# Pocket camera quadcopter

**Who and why**
- For beginners who want a first flying camera that lives in a pocket. Our toy brand sells it and a contract factory builds it.

**Goals**
- Records 0.3 megapixel video, looking forward, onto a removable microSD card (15 x 11 x 1 mm).
- Flies for 6 minutes on a 3.7 V supply, at an average of 4.5 W.
- Full lift of at least 1.5 times its weight, so that a beginner can climb out of trouble.

**Size and mass**
- No more than 75 x 75 mm over the turning propellers, and 30 mm high.
- No more than 20 g ready to fly, card included.

**Handling it must survive**
- A 30 N thumb press on top.
- An 8 N knock on a foot, the end of an arm or the nose.
- A 15 N push when the owner fits a new propeller by hand.
- A 10 N push on the memory card.

**Environment**
- Indoors and in calm air, over hard floors. No protection from water or dust is needed.

**Must work with**
- Any 5 V USB type A port, for charging.
- Our existing 2.4 GHz hand transmitter.

**Look**
- White body with black sides. The black must not scratch off to white.

**Repair**
- Our service bench must be able to change a motor with a screwdriver and a soldering iron.

**Volume and cost**
- 100,000 a year.
- Factory cost of the aircraft below US$9, for a shelf price near US$30.

## Design

**Lift, torque and the cell**

Everything hangs on mass, so I start with the rotors. The aircraft carries only its own camera. I expect 15 to 17 g, and size the lift for 16.8 g. That is 4.2 g a rotor, or about 4.6 g once I allow a tenth for the air that the blades push down on the arms.

The cost aim settles the motor. Brushless motors would each need a three-phase controller. A brushed coreless motor needs one transistor and a diode. I take the 6 x 12 mm size, rated at 0.15 mN m with a peak of 0.30, and drive the propeller directly. Gears would add four pairs of wheels and their bearings.

The 75 mm limit would admit 35 mm propellers on axes 39 mm apart. But for blades of one shape, the torque for a given thrust grows with diameter. I estimate 0.145 mN m in hover for a 30 mm propeller; at 35 mm that becomes 0.145 x 35/30 = 0.17, over the motor's rating. So the disc is 30.1 mm and the axes stand on a 34 mm square, which leaves 3.9 mm between discs. Like hands sit on each diagonal, so their torques cancel. At full throttle I estimate 9 g a rotor at 0.29 mN m and 50,000 rpm, just inside the peak.

Guard rings would fit, but four of them, 33 mm across and 0.9 x 3 mm in section, weigh 1.2 g before any spokes. The hover torque has no room for that, so the propellers stay open. That can't stand: blades at 50,000 rpm can injure a beginner's eye or fingers. The rings must go on, with a motor of higher rated torque to carry them.

Six minutes at 4.5 W is 0.45 Wh, or 122 mAh at 3.7 V. I choose a 120 mAh lithium pouch of 3.2 g. A 150 mAh cell would weigh about 0.8 g more and push the hover torque past the rating. The peak draw is 4 x 0.7 A for the motors plus 0.25 A for the electronics, about 3.05 A. The cell's 30C rating allows 3.6 A.

**Stacking it under the propellers**

The blade tips pass within 9 mm of the centre, so whatever sits in the middle must stay under them. With the main board at mid-height on the motors, a cell above it would lift the crown to about 12.8 + 2.2 + 7 + 1 = 23 mm, above the blades at 22.5 mm. The cell therefore goes in a belly box, and the thin recorder board goes under the crown. From the floor up:

- cell, 2.8 to 9.8 mm
- foam, to 12 mm
- flight board, to 12.8 mm
- recorder board, 15.8 to 16.6 mm
- crown, 20.3 mm
- propeller hubs, 25 mm

The frame could be a moulding with a small board in the middle, but then eight motor leads must run out along the arms. I make the flight board itself the X, in 0.8 mm FR4, with a 6.2 mm ring round each motor. Each lead is then about 11 mm long. The price is a shape that wastes some board panel. Two shells clamp the board at its edge.

The camera's axis lies on the seam. The moulding above it and the lower shell below each hold half of the lens barrel in an open trough, and neither mould needs a slide there. The edge of a notch in the board backs the camera.

The cell lies in a 20 x 18 mm space, with 0.5 mm all round. A 3 mm foam pad squeezed to 2.2 mm holds it down. If the pouch swells by 0.7 mm, a tenth, the pad still has 1.5 mm. Slots in the box's walls and vents in its floor let heat out.

**Black sides without paint**

Paint would need masking on every shell, and a scratch would show white. I mould the four black sides as one piece, the cowl, joined by a cross-shaped web under the crown. It drops into four scallops in the white upper shell and is trapped by the flight board.

The cowl earns its mass by carrying the recorder. Two 1.2 mm pegs pass through that board and are heat-staked below it. A 10 N push on the card puts 10 / (2 x 1.13 mm²) = 4.4 MPa of shear in them. Each also bends, as the push acts 0.4 mm below its shoulder: 5 x 0.4 / 0.17 mm³ = 12 MPa, under the 21 MPa I allow for lasting load. The card enters through a flared slot in the left side; this slot is the only feature of the three body mouldings that needs a slide.

**Shells and blades at this volume**

Thermoformed shells would be lighter, but they can't carry screw bosses, motor ledges or clips. At 100,000 a year injection moulds pay, so both shells and the cowl are ABS. My moulder's least wall is 0.9 mm, and I use 1 mm on most curved skins. The three pieces weigh about 4.4 g, which is the main place where mass could still come out.

Each motor stands on a ledge in the lower shell, and three ribs crush by 0.045 mm on its can. They have little to resist: 0.3 mN m at a radius of 3 mm is 0.1 N. The 15 N push on a new propeller goes down the shaft to the motor's cap and then to the ledge, where 7.8 mm² carries it at about 2 MPa.

Each foot is a pair of prongs. An 8 N sideways knock near the tip has a lever of 4.3 mm, and the root's section modulus is about 1.45 mm³. That gives roughly 24 MPa, which ABS can take for a moment.

The propellers are nylon, because my moulder fills a 0.6 mm blade in it and only 0.7 mm in polypropylene. The outer blade thins further, to 0.3 mm at the tip. Three lands in the bore grip the 0.8 mm shaft, so an owner can push a propeller on without tools.

**Power, wires and bought parts**

The charger sits in the plug of the USB lead, so the aircraft carries only a two-pin socket at the rear. The slide switch is rated at 50 mA, so it works a transistor that carries the motor current. The radio uses a wire antenna near a quarter wave long, bent over the flight board. A three-pin header joins the two boards, and a ten-way ribbon joins the camera to the recorder. The card socket is a push-push type.

**Closing it up**

The camera and recorder go into the cowl, and the cowl into the upper shell lying on its back. The flight board follows over the header's pins, then the motors, shafts first. Their leads are soldered from the open underside. The cell is soldered while it lies beside the board, then folded onto its pad.

The lower shell clicks on by four loops, each reaching 0.3 mm over a lug at the end of an arm. The loops hold everything while four 1.2 x 5 mm screws go in from below. Propellers and card come last. To change a motor, the bench pulls its propeller, takes out the four screws, unclips the lower shell, unsolders two leads and slides the motor out.

**Check against the brief**

The model below has no guard rings, stronger motors, larger cell or stiffer crown yet. All hold up its release: rings and motors for safety, the rest for the brief's targets.

- Size: met, 64.1 mm square over the discs and 25.0 mm high. The rings make it 34 + 33 = 67 mm square, and the new motors and cell may raise it by 5 mm at most.
- Mass: met on paper by the model, but not shown with the changes. With these walls I expect 16.8 g, as the specification states, which leaves 20 - 16.8 = 3.2 g. The rings take 1.2 g and 60 mAh more cell takes 60 x 0.8 / 30 = 1.6 g. Only 0.4 g is left for spokes, crown ribs, four stronger motors and the cell's reserve; whatever they weigh beyond that must come out of the mouldings.
- Flight time: missed. 0.444 Wh at 4.5 W is 5.9 minutes with no reserve, and I expect about 5 at 16.8 g. At the full 20 g I expect 6.6 W, so six minutes need 0.66 Wh, a cell of about 180 mAh in a larger box. That too leaves no reserve; how much to add, and its mass, has to be worked out and flown.
- Average power of 4.5 W: missed on paper. Emptying 0.444 Wh in 5 minutes is 5.3 W, of which the electronics take 0.25 A x 3.7 V = 0.9 W. The rotors' 4.4 W grows with the mass to the power of 1.5, so 20 g takes 0.9 + 4.4 x (20 / 16.8)^1.5 = 6.6 W. Would the buyer accept that if six minutes are kept?
- Lift: an estimated 1.9 times the weight after the loss on the arms, or 1.9 x 16.8 / 20 = 1.6 times at 20 g; to be tested on a thrust stand, with the rings on. Hover runs the present motors at about their rated torque, with no margin.
- Blades safe for a beginner: missed. The spokes of the rings have to be worked out, clear of the blades and able to take the 8 N knock, which would land on the rings first. So has the choice of motor: at 20 g the hover takes 0.145 x 20 / 16.8 = 0.17 mN m, over the present rating of 0.15.
- Video to card: provided for by the camera, recorder and socket; to be tested, once the recorder's chips are chosen.
- Thumb press of 30 N: missed on paper. I estimate that a rib under the crown reaches 21 MPa, my limit for lasting load, at about 12 N. A hard press may mark it. The ribs need about 30 / 12 = 2.5 times their section modulus; the room for it over the recorder has to be worked out.
- Knocks of 8 N: met on paper at the feet; to be tested at the arm ends and nose.
- Propeller push of 15 N: met on paper in the shell; the motor's cap is to be tested.
- Card push of 10 N: met on paper in the pegs; the solder joints of the socket, and of the pin header that shares the push, are to be tested.
- Indoor use: met. The gap round each hub is open.
- USB charging: to be tested. The aircraft has its socket; the lead with the charger in its plug is still to be chosen. Link to the transmitter: to be tested, once a radio that speaks its protocol is chosen; the model draws both boards without their chips.
- Black sides: met, coloured right through.
- Motor change: to be tested. The two tools named are enough, but the lower shell's ribs grip the motors and must let go without straining their leads.
- Volume: the moulded pieces suit 100,000 a year.
- Cost: not costed. Pieces, bought parts and assembly have to be priced against the US$9 before release. Brushed motors, direct drive and unpainted sides serve it.

design.py (build123d, millimetres) builds the pieces and their assembly, and ends with product, the parts list, where each made piece names the folder of its shop programs. Its other words: bodies: what moves as one, the first standing still; joins: how the copies of a body hold; joints: a tree, each at 0 in the pose drawn; holds_by: the pair that keeps a setting, or hand, or load; flexible: thin and springy; stops: copies that meet at the end of a range; cables: drawn only; order: each copy with the way it comes from, and how far; show: about six seconds of the product at work; set: formed after fitting; comes_out: pulls right out; yearly: how many are made in a year; spec: the ratings, loads, sizes and flows of such a product; drives: what moves each axis; balances: it walks, flies, swims or balances. Part 1 of 2:

FILE: design.py
"""Mini Hawkeye camera quadcopter. The camera looks along -y; an arm's own axes are u (outward) and v (across)."""

import functools
import math
from bisect import bisect

from build123d import *


# ---- Layout
MOTOR_XY = 17
ARM = MOTOR_XY * math.sqrt(2)
ARM_TURNS = (45, 135, 225, 315)
SIDE_TURNS = (0, 90, 180, 270)
WALL = 0.9  # least wall in ABS
CURVED_WALL = 1
DRAFT = 1
SLOPE = math.tan(math.radians(DRAFT))
SHUT_OFF = 3  # draft where a mould's steel shuts on steel
LEAD_IN = 0.4
PLAY = 0.05  # in and round bought parts
FIT = 0.1  # on each side of a moulded face
BOARD_T = 0.8
BOARD_Z = 12  # rim of the lower shell
SEAM_Z = BOARD_Z + BOARD_T  # rim of the upper shell

# ---- Body: an X whose edge is a hyperbola between two arms
RIM = [(7.9, 7.9), (11, 5.4), (14.6, 3.75), (17.5, 4.1), (20.4, 3.9), (24, 3.2)]  # u, half width
CROWN = [(0, 7.5), (7.5, 7.1), (15, 6.1), (24, 4.4)]  # u, height over the rim
KEEL = [(0, 2.6), (24, 2.6)]  # u, depth under the rim
CROWN_FULL, KEEL_FULL = 2.3, 3  # 2 is an ellipse, more is squarer
ARM_END, END_FULL = 22.8, 22
CROWN_LEVELS = (0, 0.13, 0.26, 0.39, 0.5, 0.59, 0.66, 0.72, 0.77, 0.815, 0.855, 0.89, 0.925, 0.955, 0.98, 0.993, 0.999)
KEEL_LEVELS = (0, 0.2, 0.4, 0.58, 0.73, 0.85, 0.93, 0.975)

# ---- Motor, 0612 coreless
MOTOR_D, MOTOR_L, MOTOR_Z = 6, 12, 5.7
MOTOR_TOP = MOTOR_Z + MOTOR_L
SHAFT_D, SHAFT_OUT = 0.8, 4.8
CAN_WALL, CAN_LID = 0.3, 0.4
SLEEVE_D, SLEEVE_Z = 2, 3.4
BUSH_D, BUSH_L = 1.5, 1
MAGNET_D, MAGNET_L = 4.2, 7.6
COIL_D, COIL_WALL, COIL_Z, COIL_L = 5.1, 0.3, 2.3, 8.6
CAP_L, CAP_FLANGE = 2, 0.6
COMMUTATOR_D, COMMUTATOR_Z = 1.3, 0.9
BORE_R, ROOF_Z = 3.075, MOTOR_TOP + 0.25  # room for the can in the shells
RIB_R, RIB_GRIP, RIB_TOP = 0.5, 0.045, 8.6  # three crush ribs in each cup hold the can against turning
RING_D, RING_R = MOTOR_D + 2 * FIT, 4.85  # the board's ring stays clear of the can and of the clip loop

# ---- Pods, clips and feet
POD_R, POD_TOP = 5, ROOF_Z + WALL
POD_BELLY, POD_SHOULDER = (4.8, 14.8), (4.3, 16.6)  # r, z
COLLAR_R, COLLAR_Z, COLLAR_ROUND = 4.05, 17.2, 0.85
HUB_HOLE_R = 2
POD_BLEND = 0.6
LUG_R, LUG_W, LUG_H = 5.4, 3.6, 0.9
LOOP_IN, LOOP_OUT, LOOP_TOP = 5.1, 6.2, 15.1
LOOP_W, LOOP_LEG, LOOP_ROUND, LOOP_LEAD, LOOP_END_U = 8, 1.3, 0.9, 0.55, 3.8
LOOP_ROOT, LOOP_KNEE = (5.7, 9.2), 10.5  # the root is as thick as the leg
BAR_Z, RELIEF_U = SEAM_Z + LUG_H + 2 * FIT, 2.6
CUP_Z, TUBE_R, TUBE_Z = BOARD_Z - KEEL[0][1], 4.05, MOTOR_Z - WALL
PAN_Z = CUP_Z + CURVED_WALL
HEEL_Z = 6.2  # the tube ends higher on its outer side
LEDGE_R = 2.2
PRONG_W, PRONG_TIP_W, PRONG_ROUND = 4, 3.2, 1.2
PRONG_GAP, PRONG_TIP_GAP = 4.45, 5
CHANNEL_W, CHANNEL_R, CHANNEL_Z = 2.3, 4.7, 5.6  # way of the motor leads

# ---- Screws, tapping 1.2 x 5
SCREW_U, SCREW_Z = 16.5, 10.7
SCREW_D, SCREW_L, HEAD_D, HEAD_H = 1.2, 5, 2.3, 1
PILOT_D, PILOT_TOP, BOSS_D, CLEAR_D, SEAT_D = 1, 17.5, 2.8, 1.4, 2.6

# ---- Cowl
FLANK = [(6, 19.7), (9.7, 18.5), (10.8, 16.8), (11.35, SEAM_Z)]  # distance from the centre, z
FLANK_AXIS = 26.8  # a flank is turned about this upright
FACET_ROUND, FLANK_ROUND = 1.2, 0.45
SCALLOP_Y, SCALLOP_R, SCALLOP_W, SCALLOP_ROUND = 7.4, 9.4, 15.9, 2.2
WEB_W, WEB_FLAT, WEB_TOP, WEB_END_Z = 4, 5.8, 18.7, 18.3  # a cross close under the crown ties the flanks
REST_X, REST_W = 8, 3  # the recorder lies against two rests and the shoulders of two pegs
PEGS, PEG_D, PEG_TIP, SHOULDER_D, SHOULDER_TOP = [(5.4, 8.9), (5.4, -8.9)], 1.2, 1.3, 2, 17.65
STAKE_D, STAKE_H = 2, 0.4  # head of a heat-staked peg
SPINE_T, SPINE = 0.65, [(3.4, WEB_TOP + PLAY), (4.6, 18), (8, 18), (12, 18.6)]  # u, z of a rib under each arm of the crown
LAMP_XY, LAMP_D = (-5.3, 9.2), 1.1

# ---- Camera
LENS_D, LENS_Y, PUPIL_D = 5, -14.8, 1.3
PUPIL_DEPTH, GLASS_T = 0.25, 0.6
BLOCK_W, BLOCK_Y, BLOCK_L = 6, -9.3, 2
HOOD_W, HOOD_Y, HOOD_R, HOOD_END, HOOD_CHAMFER = 8.1, -12.3, 3.95, -14.5, 0.7
HOOD_L = BLOCK_Y - HOOD_Y - 0.2
RIBBON_W, RIBBON_T, RIBBON_BEND = 5.5, 0.2, 0.8  # ten ways at 0.5 mm
RIBBON_END_T = 0.3  # with its stiffener, as FPC sockets take it

# ---- Cell and its box
BOX_L, BOX_W, BOX_Z, BOX_ROUND, BOX_DRAFT = 21.9, 19.9, 1.85, 1.3, 0.6
BOX_WALL = 0.95
BOX_CORNER = 5  # the mouth of the box is flared over this length at each corner
SLOT_AT, SLOT_W, SLOT_TOP, SLOT_IN = 3.75, 3, 6.6, 1.35
VENT_R, VENT_W, VENT_ARC = 5.2, 1.2, 44
CELL_L, CELL_W, CELL_T, CELL_Z = 19, 17, 7, BOX_Z + BOX_WALL  # size 701719, with room for its tolerance all round
CELL_HEAD_L, CELL_HEAD_T, CELL_TABS = 2.6, 5, (-5.4, -7.3)
CELL_PAD, CELL_PAD_X, PAD_ROUND = (10, 9, 3), 1.3, 0.6  # it takes up the cell's tolerance and swelling

# ---- Boards
NOTCH_W, NOTCH_Y = 8.4, BLOCK_Y + RIBBON_T + FIT + PLAY  # the notch's edge backs the camera
RECORDER_Z = 15.8  # over the flight board, under the crown
RECORDER_TOP = RECORDER_Z + BOARD_T
RECORDER_X, RECORDER_Y, RECORDER_WAIST, EAR_R = (-9.55, 10.5), (-8.4, 7.6), 9.45, 1.55
SOCKET_SIZE, SOCKET_MOUTH, SOCKET_Y = (15.95, 13.85, 1.68), 9.85, -0.425  # push-push microSD socket DM3AT
CARD_L, CARD_W, CARD_T, CARD_LIP = 15, 11, 0.76, 1  # microSD card
CARD_OUT, CARD_PUSH = 1.6, 0.8  # out of the socket when latched; pushed this much further, it is let go and springs 4 out
CARD_END, CARD_Z = SOCKET_MOUTH + CARD_OUT, RECORDER_Z - 0.4 - CARD_T
CONTACT_PITCH, CONTACT_SIZE, CONTACT_GRIP = 1.1, (1.2, 0.6), 0.04  # its eight contacts
CARD_SLOT_W, CARD_SLOT_H, CARD_SLOT_Z, CARD_THROAT = 11.5, 1.3, CARD_Z + CARD_T - CARD_LIP / 2, 10.45
ZIF_SIZE, ZIF_Y, ZIF_DEPTH = (7, 3.2, 1), -4.2, 2  # ribbon socket, 0.5 mm pitch
RIBBON_Z = RECORDER_TOP + ZIF_SIZE[2] / 2
CHARGE_SIZE, CHARGE_MOUTH, CHARGE_PITCH = (4, 4.25, 2.9), 11, 1  # JST SH socket
SWITCH_SIZE, SWITCH_X, SWITCH_LIP, SLIDER_SIZE = (2.6, 6.7, 1.4), -9.8, 0.3, (1.4, 3)
SWITCH_PEG_X, SWITCH_PEG_Y, SWITCH_PEG_HOLE = 1.27, 1.5, 0.9
KNOB_SIZE, KNOB_TRAVEL = (2.5, 1.4, 0.8), 1.5
LEAD_D, LEAD_START_R, LEAD_U, LEAD_V, LEAD_HOLE = 0.4, 1.3, 19.9, 0.6, 0.5
CELL_LEAD_D, CELL_PADS, CELL_HOLE = 0.8, [(-7.6, 6.1), (2, -7.6)], 0.8
CELL_LEAD_Z, CELL_LEAD_X = 10.5, -5.8  # the leads lie on the cell, beside its pad
LINK_XY, LINK_PITCH, LINK_HOLE = (-8.1, -6.15), 1.27, 0.75  # pin header between the boards
LINK_PINS = [(LINK_XY[0], LINK_XY[1] + k * LINK_PITCH) for k in (1, 0, -1)]
LINK_BODY, LINK_PIN, LINK_TAIL = (2.1, 3 * LINK_PITCH, 1), 0.4, 0.5
ANTENNA_D, ANTENNA_XY = 0.5, (8.6, 5.6)
ANTENNA_RUN = [  # place, heading
    ((*ANTENNA_XY, SEAM_Z), (0, 0.7, 0.7)), ((8.3, 7.3, 14.2), (-0.5, 0.8, 0.35)), ((5.6, 8.3, 14.7), (-1, 0, 0.1)), ((1.8, 8.3, 16.2), (-1, 0, 0)),
    ((-2.2, 8.3, 16.2), (-1, 0, 0)), ((-6.5, 7.9, 15), (-1, -0.3, -0.1)), ((-9.2, 4.5, 15), (0, -1, 0)), ((-9.2, -0.5, 15), (0, -1, 0)),
]

# ---- Propeller
PROP_Z, HUB_R, HUB_H, HUB_ROUND = 18.4, 1.65, 6.6, 1.15
PROP_BORE, LAND_GRIP, BORE_LEAD = 0.85, 0.045, 0.4  # three lands in the bore crush on the shaft
BORE_DEPTH = MOTOR_TOP + SHAFT_OUT - PROP_Z  # the shaft's end stops the hub clear of the can
DIMPLE_D, DIMPLE_DEPTH = 0.5, 1.5
BLADE_Z, BLADE_PITCH, BLADE_EASE, BLADE_CAMBER = 4.1, 18, 4.5, 0.05
BLADE = [  # radius, chord in plan, greatest thickness; all but the tip keeps 0.6, the least wall in nylon
    (0.9, 2.4, 0.8), (2.4, 3.15, 0.7), (4.5, 3.9, 0.65), (7, 4.3, 0.6), (9.3, 4.3, 0.6), (11.5, 3.9, 0.58), (13.2, 3.2, 0.5), (14.2, 2.45, 0.42), (14.7, 1.85, 0.36), (15.05, 1.1, 0.3),
]
AEROFOIL = [(0.04, 0.62), (0.13, 0.92), (0.3, 0.97), (0.5, 0.9), (0.75, 0.62), (1, 0)]  # share of the chord behind the nose, share of the thickness
TRAILING_T = 0.22
ROTORS = {  # arm, hand (1 is anticlockwise from above), blade angle
    "rear left": (45, 1, -36),
    "rear right": (135, -1, 30),
    "front right": (225, 1, -30),
    "front left": (315, -1, 77.5),
}

FROM_BASE = (Align.CENTER, Align.CENTER, Align.MIN)


def on_arm(turn, u, v=0, z=0):
    """The point u along the arm at that turn and v across it."""
    return (Rot(Z=turn) * Pos(u, v, z)).position


def on_arms(u, z=0):
    """One place on each arm, x pointing outward."""
    return [Rot(Z=turn) * Pos(u, 0, z) for turn in ARM_TURNS]


def faired(rows, x):
    """A smooth curve through rows of (x, y), level at both ends."""
    x = min(max(x, rows[0][0]), rows[-1][0] - 1e-9)
    k = bisect([row[0] for row in rows], x) - 1
    rates = [0, *((c[1] - a[1]) / (c[0] - a[0]) for a, c in zip(rows, rows[2:])), 0]
    (x0, y0), (x1, y1) = rows[k], rows[k + 1]
    t, step = (x - x0) / (x1 - x0), x1 - x0
    return (1 + 2 * t) * (1 - t) ** 2 * y0 + t * t * (3 - 2 * t) * y1 + step * t * (1 - t) * ((1 - t) * rates[k] - t * rates[k + 1])


def contour(heights, full, level, wall=0.0):
    """Points round the body, level away from its rim and wall inside its skin."""
    girths = [(math.hypot(u, v), 2 * u * v) for u, v in RIM]

    def spread(r):  # 1 between two arms, 0 on an arm's middle line
        left = 1 - (level / (faired(heights, r) - wall)) ** full - (r / (ARM_END - wall)) ** END_FULL
        return max(left, 0) ** (1 / full) * (faired(girths, r) - 2 * r * (wall + SLOPE * level)) / r**2

    def reach(goal):
        near, far = 0.01, ARM_END
        for _ in range(40):
            middle = (near + far) / 2
            near, far = (middle, far) if spread(middle) > goal else (near, middle)
        return far

    waist, tip, steps = reach(1), reach(0), 8
    radii = [waist + (tip - waist) * math.sin(math.pi / 2 * k / steps) ** 2 for k in range(steps + 1)]
    eighth = [(r, math.degrees(math.asin(min(spread(r), 1))) / 2) for r in radii]
    quarter = [(r, -a) for r, a in eighth] + eighth[-2:0:-1]
    return [(r * math.cos(math.radians(turn + a)), r * math.sin(math.radians(turn + a))) for turn in ARM_TURNS for r, a in quarter]


def contour_face(points, z=0):
    return Face(Wire([Edge.make_spline([(x, y, z) for x, y in points], periodic=True, parameters=list(range(len(points) + 1)))]))


@functools.cache
def body(upper, wall=0.0):
    """The X above or below the board, lofted through its contours; with a wall, the room inside it."""
    heights, full, levels, rim, way = (CROWN, CROWN_FULL, CROWN_LEVELS, SEAM_Z, 1) if upper else (KEEL, KEEL_FULL, KEEL_LEVELS, BOARD_Z, -1)
    depth = heights[0][1] - wall
    with BuildPart() as part:
        loft([contour_face(contour(heights, full, level * depth, wall), rim + way * level * depth / (1 if upper else levels[-1])) for level in levels])
    return part.part


def turned(points):
    """A ring or plug about z from its half section (r, z)."""
    with BuildPart() as part:
        with BuildSketch(Plane.XZ):
            Polygon(*points, align=None)
        revolve(axis=Axis.Z)
    return part.part


def drafted(length, width, z0, z1, radius=0.0, taper=DRAFT, at=(0, 0)):
    """A block that has its size at z0 and narrows toward z1."""
    with BuildPart() as part:
        with BuildSketch(Plane((*at, z0), x_dir=(1, 0, 0), z_dir=(0, 0, z1 - z0))):
            RectangleRounded(length, width, radius) if radius else Rectangle(length, width)
        extrude(amount=abs(z1 - z0), taper=taper)
    return part.part


def pin(d, z0, z1, taper=DRAFT):
    """A round pin that has its size at z0 and narrows toward z1."""
    return turned([(0, z0), (d / 2, z0), (d / 2 - abs(z1 - z0) * math.tan(math.radians(taper)), z1), (0, z1)])


def scallop(grow=0.0):
    """The plan of the rear flank, drawn upward with draft."""
    with BuildPart() as part:
        with BuildSketch(Plane.XY.offset(SEAM_Z)) as plan:
            with BuildLine():
                half, centre = SCALLOP_W / 2 + grow, SCALLOP_Y + SCALLOP_R
                corner = centre - math.sqrt((SCALLOP_R + grow) ** 2 - half**2)
                ThreePointArc((-half, corner), (0, SCALLOP_Y - grow), (half, corner))
                Polyline((half, corner), (half, 14.5), (-half, 14.5), (-half, corner))
            make_face()
            fillet(plan.vertices().group_by(Axis.Y)[0], SCALLOP_ROUND + grow)
        extrude(amount=CROWN[0][1] + 0.5, taper=DRAFT)
    return part.part


def lamp_hole():
    """The recording lamp shines through shell and cowl."""
    return Pos(*LAMP_XY) * pin(LAMP_D + 0.1, RECORDER_Z, FLANK[0][1] + 0.5)


def make_shell(skin, hollow):
    with BuildPart() as shell:
        add(skin)
        add(hollow, mode=Mode.SUBTRACT)
    return shell.part


# ---------------------------------------------------------------- Upper shell
@functools.cache
def upper_skin():
    with BuildPart() as pod:
        with BuildSketch(Plane.XZ) as section:
            with BuildLine():
                Polyline((COLLAR_R, COLLAR_Z), (COLLAR_R - 0.05, POD_TOP), (0, POD_TOP), (0, SEAM_Z), (POD_R, SEAM_Z))
                Spline((POD_R, SEAM_Z), POD_BELLY, POD_SHOULDER, (COLLAR_R, COLLAR_Z))
            make_face()
            fillet(section.vertices().group_by(Axis.Y)[-1].sort_by(Axis.X)[-1], COLLAR_ROUND)
        revolve(axis=Axis.Z)
    with BuildPart() as lug:  # the clip loop hooks over it
        add(pin(2 * LUG_R, SEAM_Z, SEAM_Z + LUG_H))
        add(drafted(LUG_R, LUG_W, SEAM_Z, SEAM_Z + 2 * LUG_H, at=(POD_R, 0)), mode=Mode.INTERSECT)
    with BuildPart() as skin:
        add(body(True))
        with Locations(on_arms(ARM)):
            add(pod.part)
        lofted = skin.faces().filter_by(GeomType.BSPLINE).sort_by(SortBy.AREA)[-1]
        fillet([edge for edge in lofted.edges() if edge.center().Z > SEAM_Z + 0.1 and math.hypot(edge.center().X, edge.center().Y) > ARM - POD_R - 1], POD_BLEND)
        with Locations(on_arms(ARM)):
            add(lug.part)
    return skin.part


@functools.cache
def upper_hollow():
    pod = turned([(0, SEAM_Z), (POD_R - CURVED_WALL, SEAM_Z), (POD_BELLY[0] - CURVED_WALL, POD_BELLY[1]), (BORE_R + 0.03, POD_SHOULDER[1]), (BORE_R, ROOF_Z),
                  (HUB_HOLE_R + 0.02, ROOF_Z), (HUB_HOLE_R, POD_TOP + 0.5), (0, POD_TOP + 0.5)])
    crown = SEAM_Z + CROWN[0][1]
    with BuildPart() as spine:
        add(drafted(2 * SCREW_U, SPINE_T, crown, RECORDER_TOP, taper=DRAFT / 2))
        with BuildSketch(Plane.XZ):
            Polygon(*[(-u, z) for u, z in reversed(SPINE)], *SPINE, (SPINE[-1][0], crown + 1), (-SPINE[-1][0], crown + 1), align=None)
        extrude(amount=SPINE_T, both=True, mode=Mode.INTERSECT)
    with BuildPart() as hollow:
        add(body(True, CURVED_WALL))
        with Locations(on_arms(ARM)):
            add(pod)
        with Locations(on_arms(SCREW_U)):  # screw bosses
            add(pin(BOSS_D, SEAM_Z, crown, taper=-DRAFT / 2), mode=Mode.SUBTRACT)
            add(turned([(0, SEAM_Z), (PILOT_D / 2 + 0.15, SEAM_Z), (PILOT_D / 2, SEAM_Z + 0.15), (PILOT_D / 2 - 0.03, PILOT_TOP), (0, PILOT_TOP)]))
        with Locations(on_arms(0)[:2]):
            add(spine.part, mode=Mode.SUBTRACT)
        with PolarLocations(0, 4):
            add(scallop(FIT))
        add(lamp_hole())
    return hollow.part


def make_upper_shell():
    return make_shell(upper_skin(), upper_hollow())


# ---------------------------------------------------------------- Cowl
def flank(profile):
    """A quarter turn of that profile about the rear flank's axis."""
    with BuildPart() as part:
        with BuildSketch(Plane.YZ) as section:
            Polygon((profile[0][0], SEAM_Z), *profile, align=None)
            fillet(section.vertices().sort_by(Axis.X)[2:4], FACET_ROUND)
        revolve(axis=Axis((0, FLANK_AXIS, 0), (0, 0, 1)), revolution_arc=90)
    return part.part.rotate(Axis((0, FLANK_AXIS, 0), (0, 0, 1)), -45)


def barrel(radius, y0, y1, upper, edge=0.0):
    """Half a cylinder round the lens, its front edge chamfered."""
    with BuildPart() as part:
        with BuildSketch(Plane.XY.offset(SEAM_Z)):
            Polygon((0, y0), (radius, y0), *([(radius, y1 + edge), (radius - edge, y1)] if edge else [(radius, y1)]), (0, y1), align=None)
        revolve(axis=Axis((0, 0, SEAM_Z), (0, -1 if upper else 1, 0)), revolution_arc=180)
    return part.part


def under_crown(down, reach):
    """A plug that stands on the seam and ends that far under the web's top."""
    return turned([(0, SEAM_Z), (reach, SEAM_Z), (reach - FIT, WEB_END_Z - down), (SCALLOP_Y, WEB_END_Z - down), (WEB_FLAT, WEB_TOP - down), (0, WEB_TOP - down)])


def card_slot():
    """Opening for a microSD card in the left flank: a funnel that leads the card to its socket and lets a nail push it; a slide of the mould forms it."""
    half, throat = CARD_SLOT_H / 2, FLANK_AXIS - CARD_THROAT
    lip = [(throat + 1, half - 0.04), (throat, half), (throat - 2 * LEAD_IN, half + 1.5 * LEAD_IN), (0, half + 1.5 * LEAD_IN)]
    side = [(CARD_THROAT - 2, CARD_SLOT_W / 2 - 0.05), (CARD_END + FIT, CARD_SLOT_W / 2), (CARD_END + 1, CARD_SLOT_W / 2 + LEAD_IN), (1.5 * FLANK_AXIS, CARD_SLOT_W / 2 + 1)]
    with BuildPart() as slot:
        with Locations((FLANK_AXIS, 0, CARD_SLOT_Z)):
            add(turned([*lip, *[(r, -z) for r, z in reversed(lip)]]))
        with BuildSketch(Plane.XY.offset(CARD_SLOT_Z)):
            Polygon(*side, *[(x, -y) for x, y in reversed(side)], align=None)
        extrude(amount=CARD_SLOT_H + 1, both=True, mode=Mode.INTERSECT)
    return slot.part


@functools.cache
def cowl_skin():
    with BuildPart() as side:
        add(flank(FLANK))
        add(scallop(), mode=Mode.INTERSECT)
        sides = [edge for face in side.faces() if abs(face.normal_at().Z) < 2 * SLOPE for edge in face.edges()]
        fillet([edge for edge in sides if sides.count(edge) == 1 and edge.center().Z > SEAM_Z + 0.1], FLANK_ROUND)
    with BuildPart() as hood:
        add(drafted(HOOD_W, HOOD_L, SEAM_Z, SEAM_Z + HOOD_W / 2 + PLAY, at=(0, HOOD_Y + HOOD_L / 2)))
        fillet(hood.edges().group_by(Axis.Z)[-1], 0.4)
    with BuildPart() as web:
        with PolarLocations(0, 2, angular_range=180):
            add(drafted(WEB_W + 0.5, 4 * SCALLOP_Y, SEAM_Z, WEB_TOP + FIT, taper=SHUT_OFF))
        add(under_crown(0, SCALLOP_Y + 1.5), mode=Mode.INTERSECT)
    with BuildPart() as skin:
        with PolarLocations(0, 4):
            add(side.part)
        add(web.part)
        with Locations(PEGS):
            add(pin(SHOULDER_D + 0.4, SEAM_Z, SHOULDER_TOP, taper=SHUT_OFF))
        add(hood.part)
        add(barrel(HOOD_R, HOOD_Y + 1, HOOD_END, True, HOOD_CHAMFER))
    return skin.part


@functools.cache
def cowl_hollow():
    inner = [(y - dy, z - dz) for (y, z), (dy, dz) in zip(FLANK, [(0, 1), (0.62, 0.85), (0.9, 0.36), (0.95, 0)])]
    with BuildPart() as side:
        add(flank(inner))
        with Locations(*[(way * SCALLOP_W / 2, FLANK[-1][0] + 3) for way in (1, -1)]):  # end walls
            add(drafted(2 * WALL + 0.1, 6, SEAM_Z, FLANK[0][1], taper=-DRAFT), mode=Mode.SUBTRACT)
        add(drafted(SCALLOP_W + 0.5, 2 * FLANK_AXIS, SEAM_Z, FLANK[0][1]), mode=Mode.INTERSECT)
        add(drafted(WEB_W + 0.4, 2 * (SCALLOP_Y + 1.1), FLANK[0][1], WEB_END_Z - CURVED_WALL - FIT), mode=Mode.SUBTRACT)
    tip = RECORDER_Z - PEG_TIP
    peg = turned([(0, tip), (PEG_D / 2 - 0.25, tip), (PEG_D / 2 - 0.01, tip + LEAD_IN), (PEG_D / 2, RECORDER_TOP), (SHOULDER_D / 2 + FIT, RECORDER_TOP),
                  (SHOULDER_D / 2 + FIT + PLAY, FLANK[0][1]), (0, FLANK[0][1])])
    pocket = BLOCK_L + FIT + 1
    with BuildPart() as hollow:
        with PolarLocations(0, 4):
            add(side.part)
        add(under_crown(CURVED_WALL, SCALLOP_Y + 1.7))
        with Locations((REST_X, 0), (-REST_X, 0)):
            add(drafted(WALL + PLAY, REST_W, WEB_END_Z, RECORDER_TOP), mode=Mode.SUBTRACT)
        with Locations(PEGS):
            add(peg, mode=Mode.SUBTRACT)
        for x, y in PEGS:  # a rib ties each peg to its flank
            add(drafted(WALL, 2.4, FLANK[0][1], RECORDER_TOP + FIT, at=(x, y + math.copysign(1.2, y))), mode=Mode.SUBTRACT)
        add(drafted(BLOCK_W + 2 * FIT, pocket, SEAM_Z, SEAM_Z + BLOCK_W / 2 + FIT, at=(0, BLOCK_Y - BLOCK_L - FIT + pocket / 2)))
        add(barrel(LENS_D / 2 + FIT, BLOCK_Y, LENS_Y, True))
        add(drafted(CHARGE_SIZE[0] + 1, 4, SEAM_Z, SEAM_Z + CHARGE_SIZE[2] + 2 * FIT, at=(0, FLANK[-1][0] - 1)))  # opening of the charging socket
        add(lamp_hole())
    return hollow.part


def moulded_cowl():
    """The cowl as it leaves the mould, its pegs still straight."""
    with BuildPart() as cowl:
        add(make_shell(cowl_skin(), cowl_hollow()))
        add(card_slot(), mode=Mode.SUBTRACT)
    return cowl.part


def make_cowl():
    with BuildPart() as cowl:
        add(moulded_cowl())
        with Locations(PEGS):  # the pegs' ends are staked under the recorder board
            add(pin(STAKE_D, RECORDER_Z, RECORDER_Z - PEG_TIP - FIT), mode=Mode.SUBTRACT)
            add(pin(STAKE_D + FIT, RECORDER_Z, RECORDER_Z - STAKE_H, taper=15))
    return cowl.part


# ---------------------------------------------------------------- Lower shell
def loop_window():
    """The room between a clip loop's legs, under its bar."""
    half, root_z = LOOP_W / 2 - LOOP_LEG, LOOP_ROOT[1]
    lean = math.tan(math.radians(SHUT_OFF)) * (BAR_Z - root_z)
    with BuildPart() as window:
        with BuildSketch(Plane.YZ) as front:
            Polygon((-half, root_z), (half, root_z), (half - lean, BAR_Z), (lean - half, BAR_Z), align=None)
            fillet(front.vertices().group_by(Axis.Y)[-1], 0.3)
        extrude(amount=LOOP_OUT + 1)
    return window.part


def loop_inside():
    """The room that the loop stands outside of, with the lead-in of its bar and the lands at its ends."""
    mouth, top = LOOP_IN + LOOP_LEAD, LOOP_TOP + 0.1
    with BuildPart() as inside:
        add(turned([(0, PAN_Z), (LOOP_IN - 0.06, PAN_Z), (LOOP_IN, LOOP_TOP - LOOP_LEAD - 0.1), (mouth, LOOP_TOP), (mouth, top), (0, top)]))
        add(drafted(2 * LOOP_END_U, LOOP_W + 0.4, PAN_Z, top, taper=-DRAFT))
    return inside.part


def clip_loop():
    """Two legs and a bar that springs over the upper shell's lug."""
    half, root_z, lean = LOOP_W / 2, LOOP_ROOT[1], SLOPE * (LOOP_TOP - BOARD_Z)
    with BuildPart() as loop:
        with BuildSketch(Plane.XZ) as section:
            Polygon((LEDGE_R, root_z), LOOP_ROOT, (LOOP_OUT - lean, LOOP_KNEE), (LOOP_OUT, BOARD_Z), (LOOP_OUT - lean, LOOP_TOP), (LEDGE_R, LOOP_TOP), align=None)
            fillet(section.vertices().group_by(Axis.Y)[-1].sort_by(Axis.X)[-1], 0.35)
        revolve(axis=Axis.Z)
        with BuildSketch(Plane.YZ) as front:
            side = [(half - lean, root_z), (half, BOARD_Z), (half - lean, LOOP_TOP + 0.1)]
            Polygon(*side, *[(-v, z) for v, z in reversed(side)], align=None)
            fillet(front.vertices().group_by(Axis.Y)[-1], LOOP_ROUND)
        extrude(amount=LOOP_OUT + 1, mode=Mode.INTERSECT)
        add(loop_inside(), mode=Mode.SUBTRACT)
        add(loop_window(), mode=Mode.SUBTRACT)
    return loop.part


def loop_relief():
    """The cup's wall stands back behind the loop, and lets the tip lamp shine out."""
    return drafted(2 * (POD_R - RELIEF_U), 2 * POD_R, PAN_Z, LOOP_TOP, taper=-DRAFT, at=(POD_R, 0))


def foot():
    """Two prongs that stand across the arm."""
    with BuildPart() as prongs:
        add(turned([(0, 0), (TUBE_R - 0.3, 0), (TUBE_R - 0.07, TUBE_Z), (0, TUBE_Z)]))
        with BuildSketch(Plane.YZ):
            Polygon((-PRONG_TIP_GAP / 2, 0), (PRONG_TIP_GAP / 2, 0), (PRONG_GAP / 2, TUBE_Z), (-PRONG_GAP / 2, TUBE_Z), align=None)
        extrude(amount=TUBE_R, both=True, mode=Mode.SUBTRACT)
        with BuildSketch(Plane.XZ) as side:
            Polygon((-PRONG_TIP_W / 2, 0), (PRONG_TIP_W / 2, 0), (PRONG_W / 2, TUBE_Z), (-PRONG_W / 2, TUBE_Z), align=None)
            fillet(side.vertices().group_by(Axis.Y)[0], PRONG_ROUND)
        extrude(amount=TUBE_R + 1, both=True, mode=Mode.INTERSECT)
    return prongs.part


def cell_box(wall=0.0):
    """The box under the boards; with a wall, the room inside it."""
    top = BOARD_Z if wall else BOARD_Z - 0.4
    with BuildPart() as box:
        add(drafted(BOX_L - 2 * wall, BOX_W - 2 * wall, BOX_Z + wall, top, BOX_ROUND - wall, -BOX_DRAFT))
        if not wall:
            fillet(box.edges().group_by(Axis.Z)[0], WALL)
    return box.part


def box_mouth():
    """Lead-in of the cell: at the box's corners, and where its end walls rise to the rim."""
    length, width = (size - 2 * BOX_WALL + 2 * FIT for size in (BOX_L, BOX_W))
    with BuildPart() as mouth:
        add(drafted(length, width, PAN_Z - LEAD_IN - FIT, PAN_Z + 2 * FIT, taper=-40))
        Box(length - 2 * BOX_CORNER, 2 * BOX_W, 2 * BOARD_Z, mode=Mode.SUBTRACT)
        Box(2 * BOX_L, width - 2 * BOX_CORNER + 3, 2 * BOARD_Z, mode=Mode.SUBTRACT)
        add(drafted(length, width - BOX_CORNER, BOARD_Z - LEAD_IN - FIT, BOARD_Z, taper=-40))
    return mouth.part


@functools.cache
def lower_skin():
    with BuildPart() as cup:
        with BuildSketch(Plane.XZ):
            with BuildLine():
                Polyline((TUBE_R, CUP_Z + 0.05), (TUBE_R - 0.07, TUBE_Z), (0, TUBE_Z), (0, BOARD_Z), (POD_R, BOARD_Z), (POD_R - 0.15, PAN_Z))
                RadiusArc((POD_R - 0.15, PAN_Z), (TUBE_R, CUP_Z + 0.05), 0.95)
            make_face()
        revolve(axis=Axis.Z)
        add(drafted(CHANNEL_R + CURVED_WALL, CHANNEL_W + 2 * CURVED_WALL, PAN_Z, CHANNEL_Z, 1.2, at=(-(CHANNEL_R + CURVED_WALL) / 2, 0)))
        add(foot())
        add(drafted(TUBE_R, 2 * POD_R, TUBE_Z, HEEL_Z, at=((PRONG_W + TUBE_R) / 2, 0)), mode=Mode.SUBTRACT)
        add(loop_relief(), mode=Mode.SUBTRACT)
        add(clip_loop())
    with BuildPart() as skin:
        add(body(False))
        with Locations(on_arms(ARM)):
            add(cup.part)
        add(cell_box())
        add(drafted(HOOD_W, HOOD_L, BOARD_Z, SEAM_Z - HOOD_W / 2, at=(0, HOOD_Y + HOOD_L / 2)))  # cradle of the camera
        add(drafted(HOOD_W, HOOD_L, BOARD_Z, SEAM_Z, taper=0, at=(0, HOOD_Y + HOOD_L / 2)))
        add(barrel(HOOD_R, HOOD_Y + 1, HOOD_END, False, HOOD_CHAMFER / 2))
        with Locations(on_arms(SCREW_U)):  # seats of the screw heads
            add(pin(SEAT_D + 0.08, CUP_Z - 1, SCREW_Z), mode=Mode.SUBTRACT)
        for turn, half in zip(SIDE_TURNS, (BOX_L / 2, BOX_W / 2) * 2):  # cooling slots
            with Locations([Rot(Z=turn) * Pos(half, way * SLOT_AT) for way in (1, -1)]):
                add(drafted(2 * SLOT_IN, SLOT_W, BOX_Z - 0.5, SLOT_TOP, taper=SHUT_OFF), mode=Mode.SUBTRACT)
    return skin.part


@functools.cache
def lower_hollow():
    cup = turned([(0, TUBE_Z - 0.2), (LEDGE_R, TUBE_Z - 0.2), (LEDGE_R + 0.02, MOTOR_Z), (BORE_R, MOTOR_Z), (BORE_R + 0.05, PAN_Z - 0.5), (BORE_R + 0.5, PAN_Z),
                  (POD_R - WALL - 0.2, PAN_Z), (POD_R - CURVED_WALL, BOARD_Z), (0, BOARD_Z)])
    rib = turned([(0, MOTOR_Z), (RIB_R, MOTOR_Z), (RIB_R, RIB_TOP), (RIB_R / 2, RIB_TOP + 1.2), (0, RIB_TOP + 1.2)])
    pocket, boss = BLOCK_L + 1, CLEAR_D / 2 + WALL
    pocket_at = (0, BLOCK_Y - BLOCK_L - FIT + pocket / 2)
    with BuildPart() as funnel:  # it leads the motor's leads into their channel
        add(drafted(CHANNEL_R + 2 * FIT, CHANNEL_W + 2 * LEAD_IN, BOARD_Z, PAN_Z - 2 * LEAD_IN, at=(-CHANNEL_R / 2, 0)))
        chamfer(funnel.edges().group_by(Axis.Z)[0], LEAD_IN + 2 * FIT)
    with BuildPart() as hollow:
        add(body(False, CURVED_WALL))
        with Locations(on_arms(ARM)):
            add(cup)
            add(drafted(CHANNEL_R, CHANNEL_W, BOARD_Z, TUBE_Z - 0.2, 0.5, at=(-CHANNEL_R / 2, 0)))
            add(funnel.part)
            with PolarLocations(MOTOR_D / 2 - RIB_GRIP + RIB_R, 3):
                add(rib, mode=Mode.SUBTRACT)
        with Locations(on_arms(SCREW_U)):  # bosses under the board
            add(turned([(0, CUP_Z), (SEAT_D / 2 + 1, CUP_Z), (SEAT_D / 2 + 0.95, SCREW_Z + 0.35), (boss + 0.02, SCREW_Z + 1.1), (boss, BOARD_Z), (0, BOARD_Z)]), mode=Mode.SUBTRACT)
            add(pin(CLEAR_D, BOARD_Z, CUP_Z, taper=0))
        add(cell_box(BOX_WALL))
        add(box_mouth())
        with BuildSketch(Plane.XY.offset(BOX_Z - 0.1)):  # vents under the cell
            for turn in ARM_TURNS:
                SlotArc(Edge.make_circle(VENT_R, start_angle=turn - VENT_ARC / 2, end_angle=turn + VENT_ARC / 2), VENT_W)
        extrude(amount=BOX_WALL + 0.2)
        add(drafted(HOOD_W, HOOD_L, BOARD_Z, CUP_Z, taper=-DRAFT, at=(0, HOOD_Y + HOOD_L / 2)), mode=Mode.SUBTRACT)  # cheeks beside the camera
        add(drafted(BLOCK_W + 2 * FIT, pocket, SEAM_Z, SEAM_Z - BLOCK_W / 2 - FIT, at=pocket_at))
        add(drafted(BLOCK_W + FIT, pocket - FIT, SEAM_Z - 2 * LEAD_IN, SEAM_Z, taper=-30, at=pocket_at))  # lead-in of the camera
        add(barrel(LENS_D / 2 + FIT, BLOCK_Y - 1, LENS_Y, False))
        add(drafted(3, KNOB_SIZE[1] + KNOB_TRAVEL + 6 * FIT, BOARD_Z, BOARD_Z - SWITCH_SIZE[2], at=(SWITCH_X - 1, 0)))  # opening of the switch
    return hollow.part


def make_lower_shell():
    return make_shell(lower_skin(), lower_hollow())


# ---------------------------------------------------------------- Propellers
def blade_rise(r):
    """How much the blade rises for each mm toward its leading edge: constant pitch, eased off toward the hub."""
    return BLADE_PITCH / (2 * math.pi * math.hypot(r, BLADE_EASE))


def blade_section(r, chord, thickness, hand):
    """A thin cambered aerofoil with a round nose and a fine trailing edge."""

    def skin(behind, share, side):
        ahead, camber = chord * (0.5 - behind), 4 * BLADE_CAMBER * chord * behind * (1 - behind)
        return r, hand * ahead, BLADE_Z + blade_rise(r) * ahead + camber + side * (share * thickness + TRAILING_T * behind**2) / 2

    stations = [*[(*row, -1) for row in reversed(AEROFOIL)], (0, 0, 0), *[(*row, 1) for row in AEROFOIL]]
    points = [skin(*station) for station in stations]
    outline = Edge.make_spline(points, parameters=[side * math.sqrt(behind) for behind, _, side in stations])
    return Face(Wire([outline, Edge.make_line(points[-1], points[0])]))


def make_propeller(hand):
    with BuildPart() as blade:
        loft([blade_section(*row, hand) for row in BLADE])
    with BuildPart() as propeller:
        with BuildSketch(Plane.XZ) as hub:
            with BuildLine():
                Polyline((HUB_R, HUB_H), (HUB_R, BLADE_Z - 1.2), (HUB_R - 0.06, 0), (0, 0), (0, HUB_H), close=True)
            make_face()
            fillet(hub.vertices().group_by(Axis.Y)[-1].sort_by(Axis.X)[-1], HUB_ROUND)
        revolve(axis=Axis.Z)
        with PolarLocations(0, 2):
            add(blade.part)
        with BuildSketch():
            Circle(PROP_BORE / 2)
            RegularPolygon(SHAFT_D / 2 - LAND_GRIP, 3, major_radius=False, mode=Mode.INTERSECT)
        extrude(amount=BORE_DEPTH, mode=Mode.SUBTRACT)
        add(turned([(0, 0), (PROP_BORE / 2 + 0.2, 0), (SHAFT_D / 2 - 2 * LAND_GRIP, BORE_LEAD), (0, BORE_LEAD)]), mode=Mode.SUBTRACT)
        add(pin(DIMPLE_D, HUB_H, HUB_H - DIMPLE_DEPTH), mode=Mode.SUBTRACT)
    return propeller.part


def make_propeller_cw():
    return make_propeller(-1)


def make_propeller_ccw():
    return make_propeller(1)


# ---------------------------------------------------------------- Boards and pads
def flight_outline():
    """The flight board's edge: flush with the shells, with a ring for each motor and a notch for the camera."""
    with BuildSketch() as outline:
        add(contour_face(contour(KEEL, KEEL_FULL, 0)))
        with Locations(on_arms(ARM)):
            Circle(RING_R)
        fillet(outline.vertices().filter_by(lambda v: ARM - POD_R < math.hypot(v.X, v.Y) < ARM - 1), POD_BLEND)
        with Locations((0, NOTCH_Y - NOTCH_W / 2)):
            RectangleRounded(NOTCH_W, NOTCH_W, 0.6, mode=Mode.SUBTRACT)
        with Locations(on_arms(ARM)):
            Circle(RING_D / 2, mode=Mode.SUBTRACT)
    return outline.sketch


def make_flight_board():
    with BuildPart() as board:
        extrude(flight_outline(), BOARD_T, dir=(0, 0, 1))
        with Locations(on_arms(SCREW_U)):
            Hole(CLEAR_D / 2)
        with Locations([on_arm(turn, LEAD_U, way * LEAD_V) for turn in ARM_TURNS for way in (1, -1)], ANTENNA_XY):
            Hole(LEAD_HOLE / 2)
        with Locations(LINK_PINS):
            Hole(LINK_HOLE / 2)
        with Locations(*CELL_PADS):
            Hole(CELL_HOLE / 2)
        with Locations(*[(SWITCH_X + SWITCH_PEG_X, way * SWITCH_PEG_Y) for way in (1, -1)]):
            Hole(SWITCH_PEG_HOLE / 2)
    return board.part


def recorder_outline():
    """The recorder's edge: hollow along the left flank, with an ear for each peg."""
    with BuildSketch() as outline:
        with Locations((sum(RECORDER_X) / 2, sum(RECORDER_Y) / 2)):
            RectangleRounded(RECORDER_X[1] - RECORDER_X[0], RECORDER_Y[1] - RECORDER_Y[0], 0.6)
        with Locations((FLANK_AXIS, 0)):
            Circle(FLANK_AXIS - RECORDER_WAIST, mode=Mode.SUBTRACT)
        with Locations((PEGS[0][0], 0)):
            SlotCenterToCenter(PEGS[0][1] - PEGS[1][1], 2 * EAR_R, rotation=90)
        fillet(outline.vertices().filter_by(lambda v: abs(v.X - PEGS[0][0]) < EAR_R + FIT and min(abs(v.Y - y) for y in RECORDER_Y) < PLAY), 0.5)
    return outline.sketch


def make_recorder_board():
    with BuildPart() as board:
        extrude(recorder_outline(), BOARD_T, dir=(0, 0, 1))
        with Locations(LINK_PINS):
            Hole(LINK_HOLE / 2)
        with Locations(PEGS):
            Hole(PEG_D / 2 + PLAY)
    return board.part


def make_cell_pad():
    """Adhesive foam, drawn at its free thickness; fitted, it is squeezed by a quarter."""
    with BuildPart() as pad:
        with BuildSketch():
            RectangleRounded(*CELL_PAD[:2], PAD_ROUND)
        extrude(amount=CELL_PAD[2])
    return pad.part


# ---------------------------------------------------------------- Motor, bought as a unit; its cap stands on z = 0
def make_motor_can():
    """The steel can, with the sleeve that carries magnet and bushes."""
    r, lid = MOTOR_D / 2, MOTOR_L - CAN_LID
    with BuildPart() as can:
        add(turned([(r, CAP_FLANGE), (r, MOTOR_L), (BUSH_D / 2, MOTOR_L), (BUSH_D / 2, SLEEVE_Z), (SLEEVE_D / 2, SLEEVE_Z), (SLEEVE_D / 2, lid), (r - CAN_WALL, lid), (r - CAN_WALL, CAP_FLANGE)]))
        chamfer(can.edges().filter_by(GeomType.CIRCLE).group_by(Axis.Z)[-1].sort_by(SortBy.RADIUS)[-1], 0.3)
    return can.part


def make_ring(outside, inside, length):
    with BuildPart() as ring:
        Cylinder(outside / 2, length, align=FROM_BASE)
        Hole(inside / 2)
    return ring.part


def make_motor_magnet():
    return make_ring(MAGNET_D, SLEEVE_D, MAGNET_L)


def make_motor_bush():
    return make_ring(BUSH_D, SHAFT_D + 0.03, BUSH_L)


def make_motor_cap():
    """The brush cap; the commutator turns in its recess."""
    with BuildPart() as cap:
        Cylinder(MOTOR_D / 2 - PLAY, CAP_FLANGE, align=FROM_BASE)
        Cylinder(MOTOR_D / 2 - CAN_WALL, CAP_L, align=FROM_BASE)
        with Locations((0, 0, CAP_L)):
            Hole(COMMUTATOR_D / 2 + PLAY, CAP_L - COMMUTATOR_Z + PLAY)
    return cap.part


def make_motor_shaft():
    with BuildPart() as shaft:
        with Locations((0, 0, COMMUTATOR_Z)):
            Cylinder(SHAFT_D / 2, MOTOR_L + SHAFT_OUT - COMMUTATOR_Z, align=FROM_BASE)
        chamfer(shaft.edges().sort_by(Axis.Z)[-1], 0.15)
    return shaft.part


def make_motor_winding():
    """The hollow winding on its commutator disc."""
    r, disc = COIL_D / 2, SLEEVE_Z - 2 * PLAY
    with BuildPart() as winding:
        add(turned([(SHAFT_D / 2, COMMUTATOR_Z), (COMMUTATOR_D / 2, COMMUTATOR_Z), (COMMUTATOR_D / 2, COIL_Z), (r, COIL_Z), (r, COIL_Z + COIL_L),
                    (r - COIL_WALL, COIL_Z + COIL_L), (r - COIL_WALL, disc), (SHAFT_D / 2, disc)]))
    return winding.part


# ---------------------------------------------------------------- Other bought parts
def make_cell():
    """The pouch, lying on z = 0."""
    with BuildPart() as cell:
        with Locations((CELL_HEAD_L / 2, 0)):
            Box(CELL_L - CELL_HEAD_L, CELL_W, CELL_T, align=FROM_BASE)
        fillet(cell.edges(), 0.8)
    return cell.part


def make_cell_head():
    """The taped end of the pouch, with its tabs and protection circuit."""
    with BuildPart() as head:
        with Locations((-(CELL_L - CELL_HEAD_L) / 2, 0)):
            Box(CELL_HEAD_L, CELL_W - 1, CELL_HEAD_T, align=FROM_BASE)
        fillet(head.edges().group_by(Axis.X)[0], 0.6)
    return head.part


def make_camera():
    """Sensor block and lens barrel; the origin is the middle of the block's back."""
    with BuildPart() as camera:
        with BuildSketch(Plane.XZ):
            RectangleRounded(BLOCK_W, BLOCK_W, 0.3)
        extrude(amount=BLOCK_L)
        with BuildSketch(Plane.XZ):
            Circle(LENS_D / 2)
        extrude(amount=BLOCK_Y - LENS_Y)
        chamfer(camera.edges().sort_by(Axis.Y)[0], 0.2)
        with Locations(Plane.XZ.offset(BLOCK_Y - LENS_Y)):
            CounterSinkHole(PUPIL_D / 2 - 0.15, PUPIL_D / 2, PUPIL_DEPTH + GLASS_T)
    return camera.part


def make_camera_lens():
    with BuildPart() as lens:
        with BuildSketch(Plane.XZ.offset(BLOCK_Y - LENS_Y - PUPIL_DEPTH)):
            Circle(PUPIL_D / 2 - 0.15)
        extrude(amount=-GLASS_T)
    return lens.part


def make_camera_ribbon():
    """It carries the sensor, and bends back over the recorder's edge into its socket."""
    high, end = RIBBON_Z - SEAM_Z + RIBBON_T / 2, ZIF_Y - ZIF_SIZE[1] / 2 + ZIF_DEPTH - BLOCK_Y
    stiff, foot = end - ZIF_DEPTH - 0.4, 0.2 - BLOCK_W / 2
    with BuildPart() as ribbon:
        with BuildSketch(Plane.YZ) as side:
            Polygon((0, high), (0, foot), (RIBBON_T, foot), (RIBBON_T, high - RIBBON_T), (stiff, high - RIBBON_T), (stiff, high - RIBBON_END_T), (end, high - RIBBON_END_T), (end, high), align=None)
            fillet(side.vertices().sort_by_distance((0, high, 0))[0], RIBBON_BEND + RIBBON_T)
            fillet(side.vertices().sort_by_distance((RIBBON_T, high - RIBBON_T, 0))[0], RIBBON_BEND)
        extrude(amount=RIBBON_W / 2, both=True)
    return ribbon.part


def make_ribbon_socket():
    with BuildPart() as socket:
        Box(*ZIF_SIZE, align=FROM_BASE)
        with Locations((0, (ZIF_DEPTH - ZIF_SIZE[1]) / 2, (ZIF_SIZE[2] + RIBBON_T - RIBBON_END_T) / 2)):
            Box(RIBBON_W + PLAY, ZIF_DEPTH, RIBBON_END_T - CONTACT_GRIP, mode=Mode.SUBTRACT)
    return socket.part


def make_card_socket():
    """Push-push microSD socket, hanging from z = 0 with its flared mouth at x = 0; its latch and ejector spring are inside."""
    length, width, height = SOCKET_SIZE
    way, half = CARD_L - CARD_OUT + CARD_PUSH, CARD_W / 2 + PLAY
    floor, roof = CARD_Z - RECORDER_Z - PLAY, CARD_Z + CARD_T - RECORDER_Z + PLAY
    with BuildPart() as room:
        with BuildSketch(Plane.XZ):
            Polygon((-way, floor), (-2.2, floor), (-1.2, floor + CARD_T - CARD_LIP), (0, FIT - height), (0, -FIT), (-0.7, roof), (-way, roof), align=None)
        extrude(amount=width, both=True)
        with BuildSketch():
            Polygon((-way, -half), (-0.8, -half), (0, -half - LEAD_IN), (0, half + LEAD_IN), (-0.8, half), (-way, half), align=None)
        extrude(amount=-height, mode=Mode.INTERSECT)
    with BuildPart() as socket:
        with Locations((0, SOCKET_Y)):
            Box(length, width, height, align=(Align.MAX, Align.CENTER, Align.MAX))
        add(room.part, mode=Mode.SUBTRACT)
        with Locations((3 - way, -CONTACT_PITCH / 2, roof - PLAY - CONTACT_GRIP)), GridLocations(0, CONTACT_PITCH, 1, 8):
            Box(*CONTACT_SIZE, 4 * PLAY, align=FROM_BASE)
    return socket.part


def make_card():
    """A microSD card, its contacts up and its grip edge at x = 0."""
    half = CARD_W / 2
    with BuildPart() as card:
        with BuildSketch() as plan:
            Polygon((0, -half), (0, half), (-8.6, half), (-9.9, half - 1.3), (-CARD_L, half - 1.3), (-CARD_L, -half), align=None)
            fillet(plan.vertices().group_by(Axis.X)[0] + plan.vertices().group_by(Axis.X)[-1], 0.8)
        extrude(amount=CARD_T)
        with Locations((-1, 0)):
            Box(1.6, CARD_W - 1.6, CARD_LIP - CARD_T, align=(Align.CENTER, Align.CENTER, Align.MAX))
    return card.part


def make_charge_socket():
    """Two-pin JST SH socket, its mouth at y = 0."""
    width, length, height = CHARGE_SIZE
    with BuildPart() as socket:
        Box(width, length, height, align=(Align.CENTER, Align.MAX, Align.MIN))
        with BuildSketch(Plane.XZ):
            with Locations((0, height / 2)):
                Rectangle(width - 0.9, height - 1)
                with GridLocations(CHARGE_PITCH, 0, 2, 1):
                    Rectangle(0.2, 0.6, mode=Mode.SUBTRACT)
        extrude(amount=3, mode=Mode.SUBTRACT)
    return socket.part


def make_pin_header():
    """Three pins from the recorder down through the flight board; the moulding hangs from z = 0."""
    with BuildPart() as header:
        with Locations((0, 0, BOARD_Z - LINK_TAIL - RECORDER_Z)), GridLocations(0, LINK_PITCH, 1, len(LINK_PINS)):
            Box(LINK_PIN, LINK_PIN, RECORDER_TOP - BOARD_Z + 2 * LINK_TAIL, align=FROM_BASE)
        chamfer(header.edges().group_by(Axis.Z)[0], 0.15)
        Box(*LINK_BODY, align=(Align.CENTER, Align.CENTER, Align.MAX))
    return header.part


def make_switch_body():
    """Slide switch, hanging from z = 0 with its front face at x = 0."""
    depth, length, height = SWITCH_SIZE
    with BuildPart() as switch:
        Box(depth, length, height, align=(Align.MIN, Align.CENTER, Align.MAX))
        with Locations((0, 0, -height / 2)):
            Box(SWITCH_LIP, KNOB_SIZE[1] + KNOB_TRAVEL + 0.4, KNOB_SIZE[2] + PLAY, align=(Align.MIN, Align.CENTER, Align.CENTER), mode=Mode.SUBTRACT)
        with Locations((SWITCH_LIP, 0, -height / 2)):
            Box(SLIDER_SIZE[0] + PLAY, SLIDER_SIZE[1] + KNOB_TRAVEL, KNOB_SIZE[2] + PLAY, align=(Align.MIN, Align.CENTER, Align.CENTER), mode=Mode.SUBTRACT)
        with Locations(*[(SWITCH_PEG_X, way * SWITCH_PEG_Y) for way in (1, -1)]):
            Cylinder(SWITCH_PEG_HOLE / 2 - PLAY, 0.5, align=FROM_BASE)
    return switch.part


def make_switch_slider():
    with BuildPart() as slider:
        with Locations((SWITCH_LIP + PLAY / 2, 0)):
            Box(*SLIDER_SIZE, KNOB_SIZE[2], align=(Align.MIN, Align.CENTER, Align.CENTER))
            Box(KNOB_SIZE[0] + SWITCH_LIP, *KNOB_SIZE[1:], align=(Align.MAX, Align.CENTER, Align.CENTER))
        fillet(slider.edges().filter_by(Axis.Z).group_by(Axis.X)[0], 0.15)
    return slider.part

def make_screw():
    """Pan-head tapping screw with a cross recess."""
    with BuildPart() as screw:
        add(turned([(0, -SCREW_L), (0.12, -SCREW_L), (SCREW_D / 2, 0.8 * SCREW_D - SCREW_L), (SCREW_D / 2, 0), (HEAD_D / 2, 0), (HEAD_D / 2, HEAD_H), (0, HEAD_H)]))
        fillet(screw.edges().filter_by(GeomType.CIRCLE).sort_by(Axis.Z)[-1], 0.4)
        with Locations((0, 0, HEAD_H)), PolarLocations(0, 2, angular_range=180):
            Box(SCREW_D, 0.3, HEAD_H, mode=Mode.SUBTRACT)
    return screw.part


# ---------------------------------------------------------------- Wiring
# Rails and wiring:
#   CELL   3.7 V from the 120 mAh pouch by two 0.8 mm leads, 3 A at most and 1.4 A in a hover. The leads are soldered at the front and rear of
#          the board, and are long enough to lay the cell aside for that. The charging socket lies across the cell, behind its
#          protection circuit: the charger (4.2 V, 160 mA) is in the plug of the USB lead that comes with the aircraft.
#   VSW    CELL behind the P-channel transistor that the slide switch works. With the knob to the rear, as drawn, all drives are off.
#   +2V8   from VSW by a regulator on the flight board, which holds while the cell sags to 3 V: controller, motion sensor and radio (50 mA).
#   +3V3   from VSW by a regulator on the recorder: processor, camera and card (200 mA).
#   Motors each from VSW to a 5 A low-side transistor with a diode, 0.7 A at full throttle, by two 0.4 mm leads up the cup's channel;
#          white or red is plus.
#   Motion sensor on the flight board, on the controller's I2C bus. Radio on its SPI bus, with a 30 mm wire antenna.
#   Recorder: VSW, trigger and ground by the pin header. Camera: ten-way ribbon to the recorder.
#   There is no brake, encoder, fan or stop button.
UP, DOWN = (0, 0, 1), (0, 0, -1)


def wire(d, colour, *stations):
    return {"d": d, "finish": f"{colour} plastic", "through": [["frame", list(point), list(way)] for point, way in stations]}


def motor_lead(turn, v, colour):
    start, knee = ARM - LEAD_START_R, MOTOR_Z - 0.2
    bend = (start - LEAD_U) / 2
    return wire(LEAD_D, colour, (on_arm(turn, start, v, MOTOR_Z), DOWN), (on_arm(turn, start - bend, v, knee - bend), on_arm(turn, -1)),
                (on_arm(turn, LEAD_U, v, knee), UP), (on_arm(turn, LEAD_U, v, BOARD_Z), UP))


def cell_leads():
    """Red runs across the cell's shoulder, black along its front edge."""
    x, head, (plus, minus), (red, black) = CELL_HEAD_L / 2 - CELL_L / 2, CELL_Z + CELL_HEAD_T, CELL_PADS, CELL_TABS
    return [
        wire(CELL_LEAD_D, "red", ((x, red, head), UP), ((x + 1.7, red + 1.7, CELL_LEAD_Z), (1, 1, 0)), ((CELL_LEAD_X, red + 3.6, CELL_LEAD_Z), (0, 1, 0)),
             ((CELL_LEAD_X, plus[1] - 4.4, CELL_LEAD_Z), (0, 1, 0)), ((*plus, BOARD_Z), (-0.4, 0.5, 0.8))),
        wire(CELL_LEAD_D, "black", ((x, black, head), UP), ((x + 2.7, black, CELL_LEAD_Z), (1, 0, 0)), ((minus[0] - 3, black, CELL_LEAD_Z), (1, 0, 0)), ((*minus, BOARD_Z), (0.55, 0, 0.8))),
    ]


cables = [
    *[motor_lead(turn, way * LEAD_V, colour) for turn, hand, _ in ROTORS.values() for way, colour in zip((-1, 1), ("white", "black") if hand > 0 else ("red", "blue"))],
    *cell_leads(),
    wire(ANTENNA_D, "white", *ANTENNA_RUN),
]

if __name__ == "__main__":
    motors = [Location(on_arm(turn, ARM, 0, MOTOR_Z), (0, 0, turn)) for turn, _, _ in ROTORS.values()]
    hubs = {hand: [Location(on_arm(turn, ARM, 0, PROP_Z), (0, 0, angle)) for turn, way, angle in ROTORS.values() if way == hand] for hand in (1, -1)}
    can, magnet, bush, cap, shaft, winding = make_motor_can(), make_motor_magnet(), make_motor_bush(), make_motor_cap(), make_motor_shaft(), make_motor_winding()
    ccw, cw, screw = make_propeller_ccw(), make_propeller_cw(), make_screw()
    camera_place = Location((0, BLOCK_Y, SEAM_Z))
    assembly = Compound(children=[
        Location() * make_upper_shell(),  # Upper shell-1
        Location() * make_cowl(),  # Cowl-1
        Location() * make_lower_shell(),  # Lower shell-1
        Location((0, 0, BOARD_Z)) * make_flight_board(),  # Flight board-1
        Location((0, 0, RECORDER_Z)) * make_recorder_board(),  # Recorder board-1
        *[place * ccw for place in hubs[1]],  # Propeller CCW
        *[place * cw for place in hubs[-1]],  # Propeller CW
        *[place * can for place in motors],  # Motor can
        *[place * Pos(Z=SLEEVE_Z) * magnet for place in motors],  # Motor magnet
        *[place * Pos(Z=z) * bush for place in motors for z in (SLEEVE_Z, MOTOR_L - BUSH_L)],  # Motor bush
        *[place * cap for place in motors],  # Motor cap
        *[place * shaft for place in motors],  # Motor shaft
        *[place * winding for place in motors],  # Motor winding
        Location((0, 0, CELL_Z)) * make_cell(),  # Cell-1
        Location((0, 0, CELL_Z)) * make_cell_head(),  # Cell head-1
        Location((CELL_PAD_X, 0, (CELL_Z + CELL_T + BOARD_Z - CELL_PAD[2]) / 2)) * make_cell_pad(),  # Cell pad-1
        camera_place * make_camera(),  # Camera-1
        camera_place * make_camera_lens(),  # Camera lens-1
        camera_place * make_camera_ribbon(),  # Camera ribbon-1
        Location((0, ZIF_Y, RECORDER_TOP)) * make_ribbon_socket(),  # Ribbon socket-1
        Location((SOCKET_MOUTH, 0, RECORDER_Z)) * make_card_socket(),  # Card socket-1
        Location((CARD_END, 0, CARD_Z)) * make_card(),  # Memory card-1
        Location((*LINK_XY, RECORDER_Z)) * make_pin_header(),  # Pin header-1
        Location((0, CHARGE_MOUTH, SEAM_Z)) * make_charge_socket(),  # Charging socket-1
        Location((SWITCH_X, 0, BOARD_Z)) * make_switch_body(),  # Switch body-1
        Location((SWITCH_X, KNOB_TRAVEL / 2, BOARD_Z - SWITCH_SIZE[2] / 2)) * make_switch_slider(),  # Switch slider-1
        *[place * Rot(X=180) * screw for place in on_arms(SCREW_U, SCREW_Z)],  # Screw
    ])

MOTOR = "coreless brushed motor 0612, 3.7 V 0.7 A, 50000 rpm"  # two of each hand, with leads to match; listed as one kind
CELL = "lithium polymer cell 701719, 3.7 V 120 mAh 30C with protection circuit"
CAMERA = "VGA camera module 0.3 MP with ten-way ribbon"
SWITCH = "slide switch MSK-12C02 with 2.5 mm knob, 12 V 50 mA"
PROPELLERS = dict(zip(ROTORS, ("Propeller CCW-1", "Propeller CW-1", "Propeller CCW-2", "Propeller CW-2")))
NUMBERS = {name: k + 1 for k, name in enumerate(ROTORS)}


def motor_copies(k):
    return [f"Motor {part}-{k}" for part in ("can", "magnet", "cap", "shaft", "winding")] + [f"Motor bush-{2 * k - 1}", f"Motor bush-{2 * k}"]


def spin(turns):
    return {f"{name} rotor": hand * 360 * turns for name, (_, hand, _) in ROTORS.items()}


product = {
    "name": "Mini Hawkeye camera quadcopter",
    "yearly": 100000,
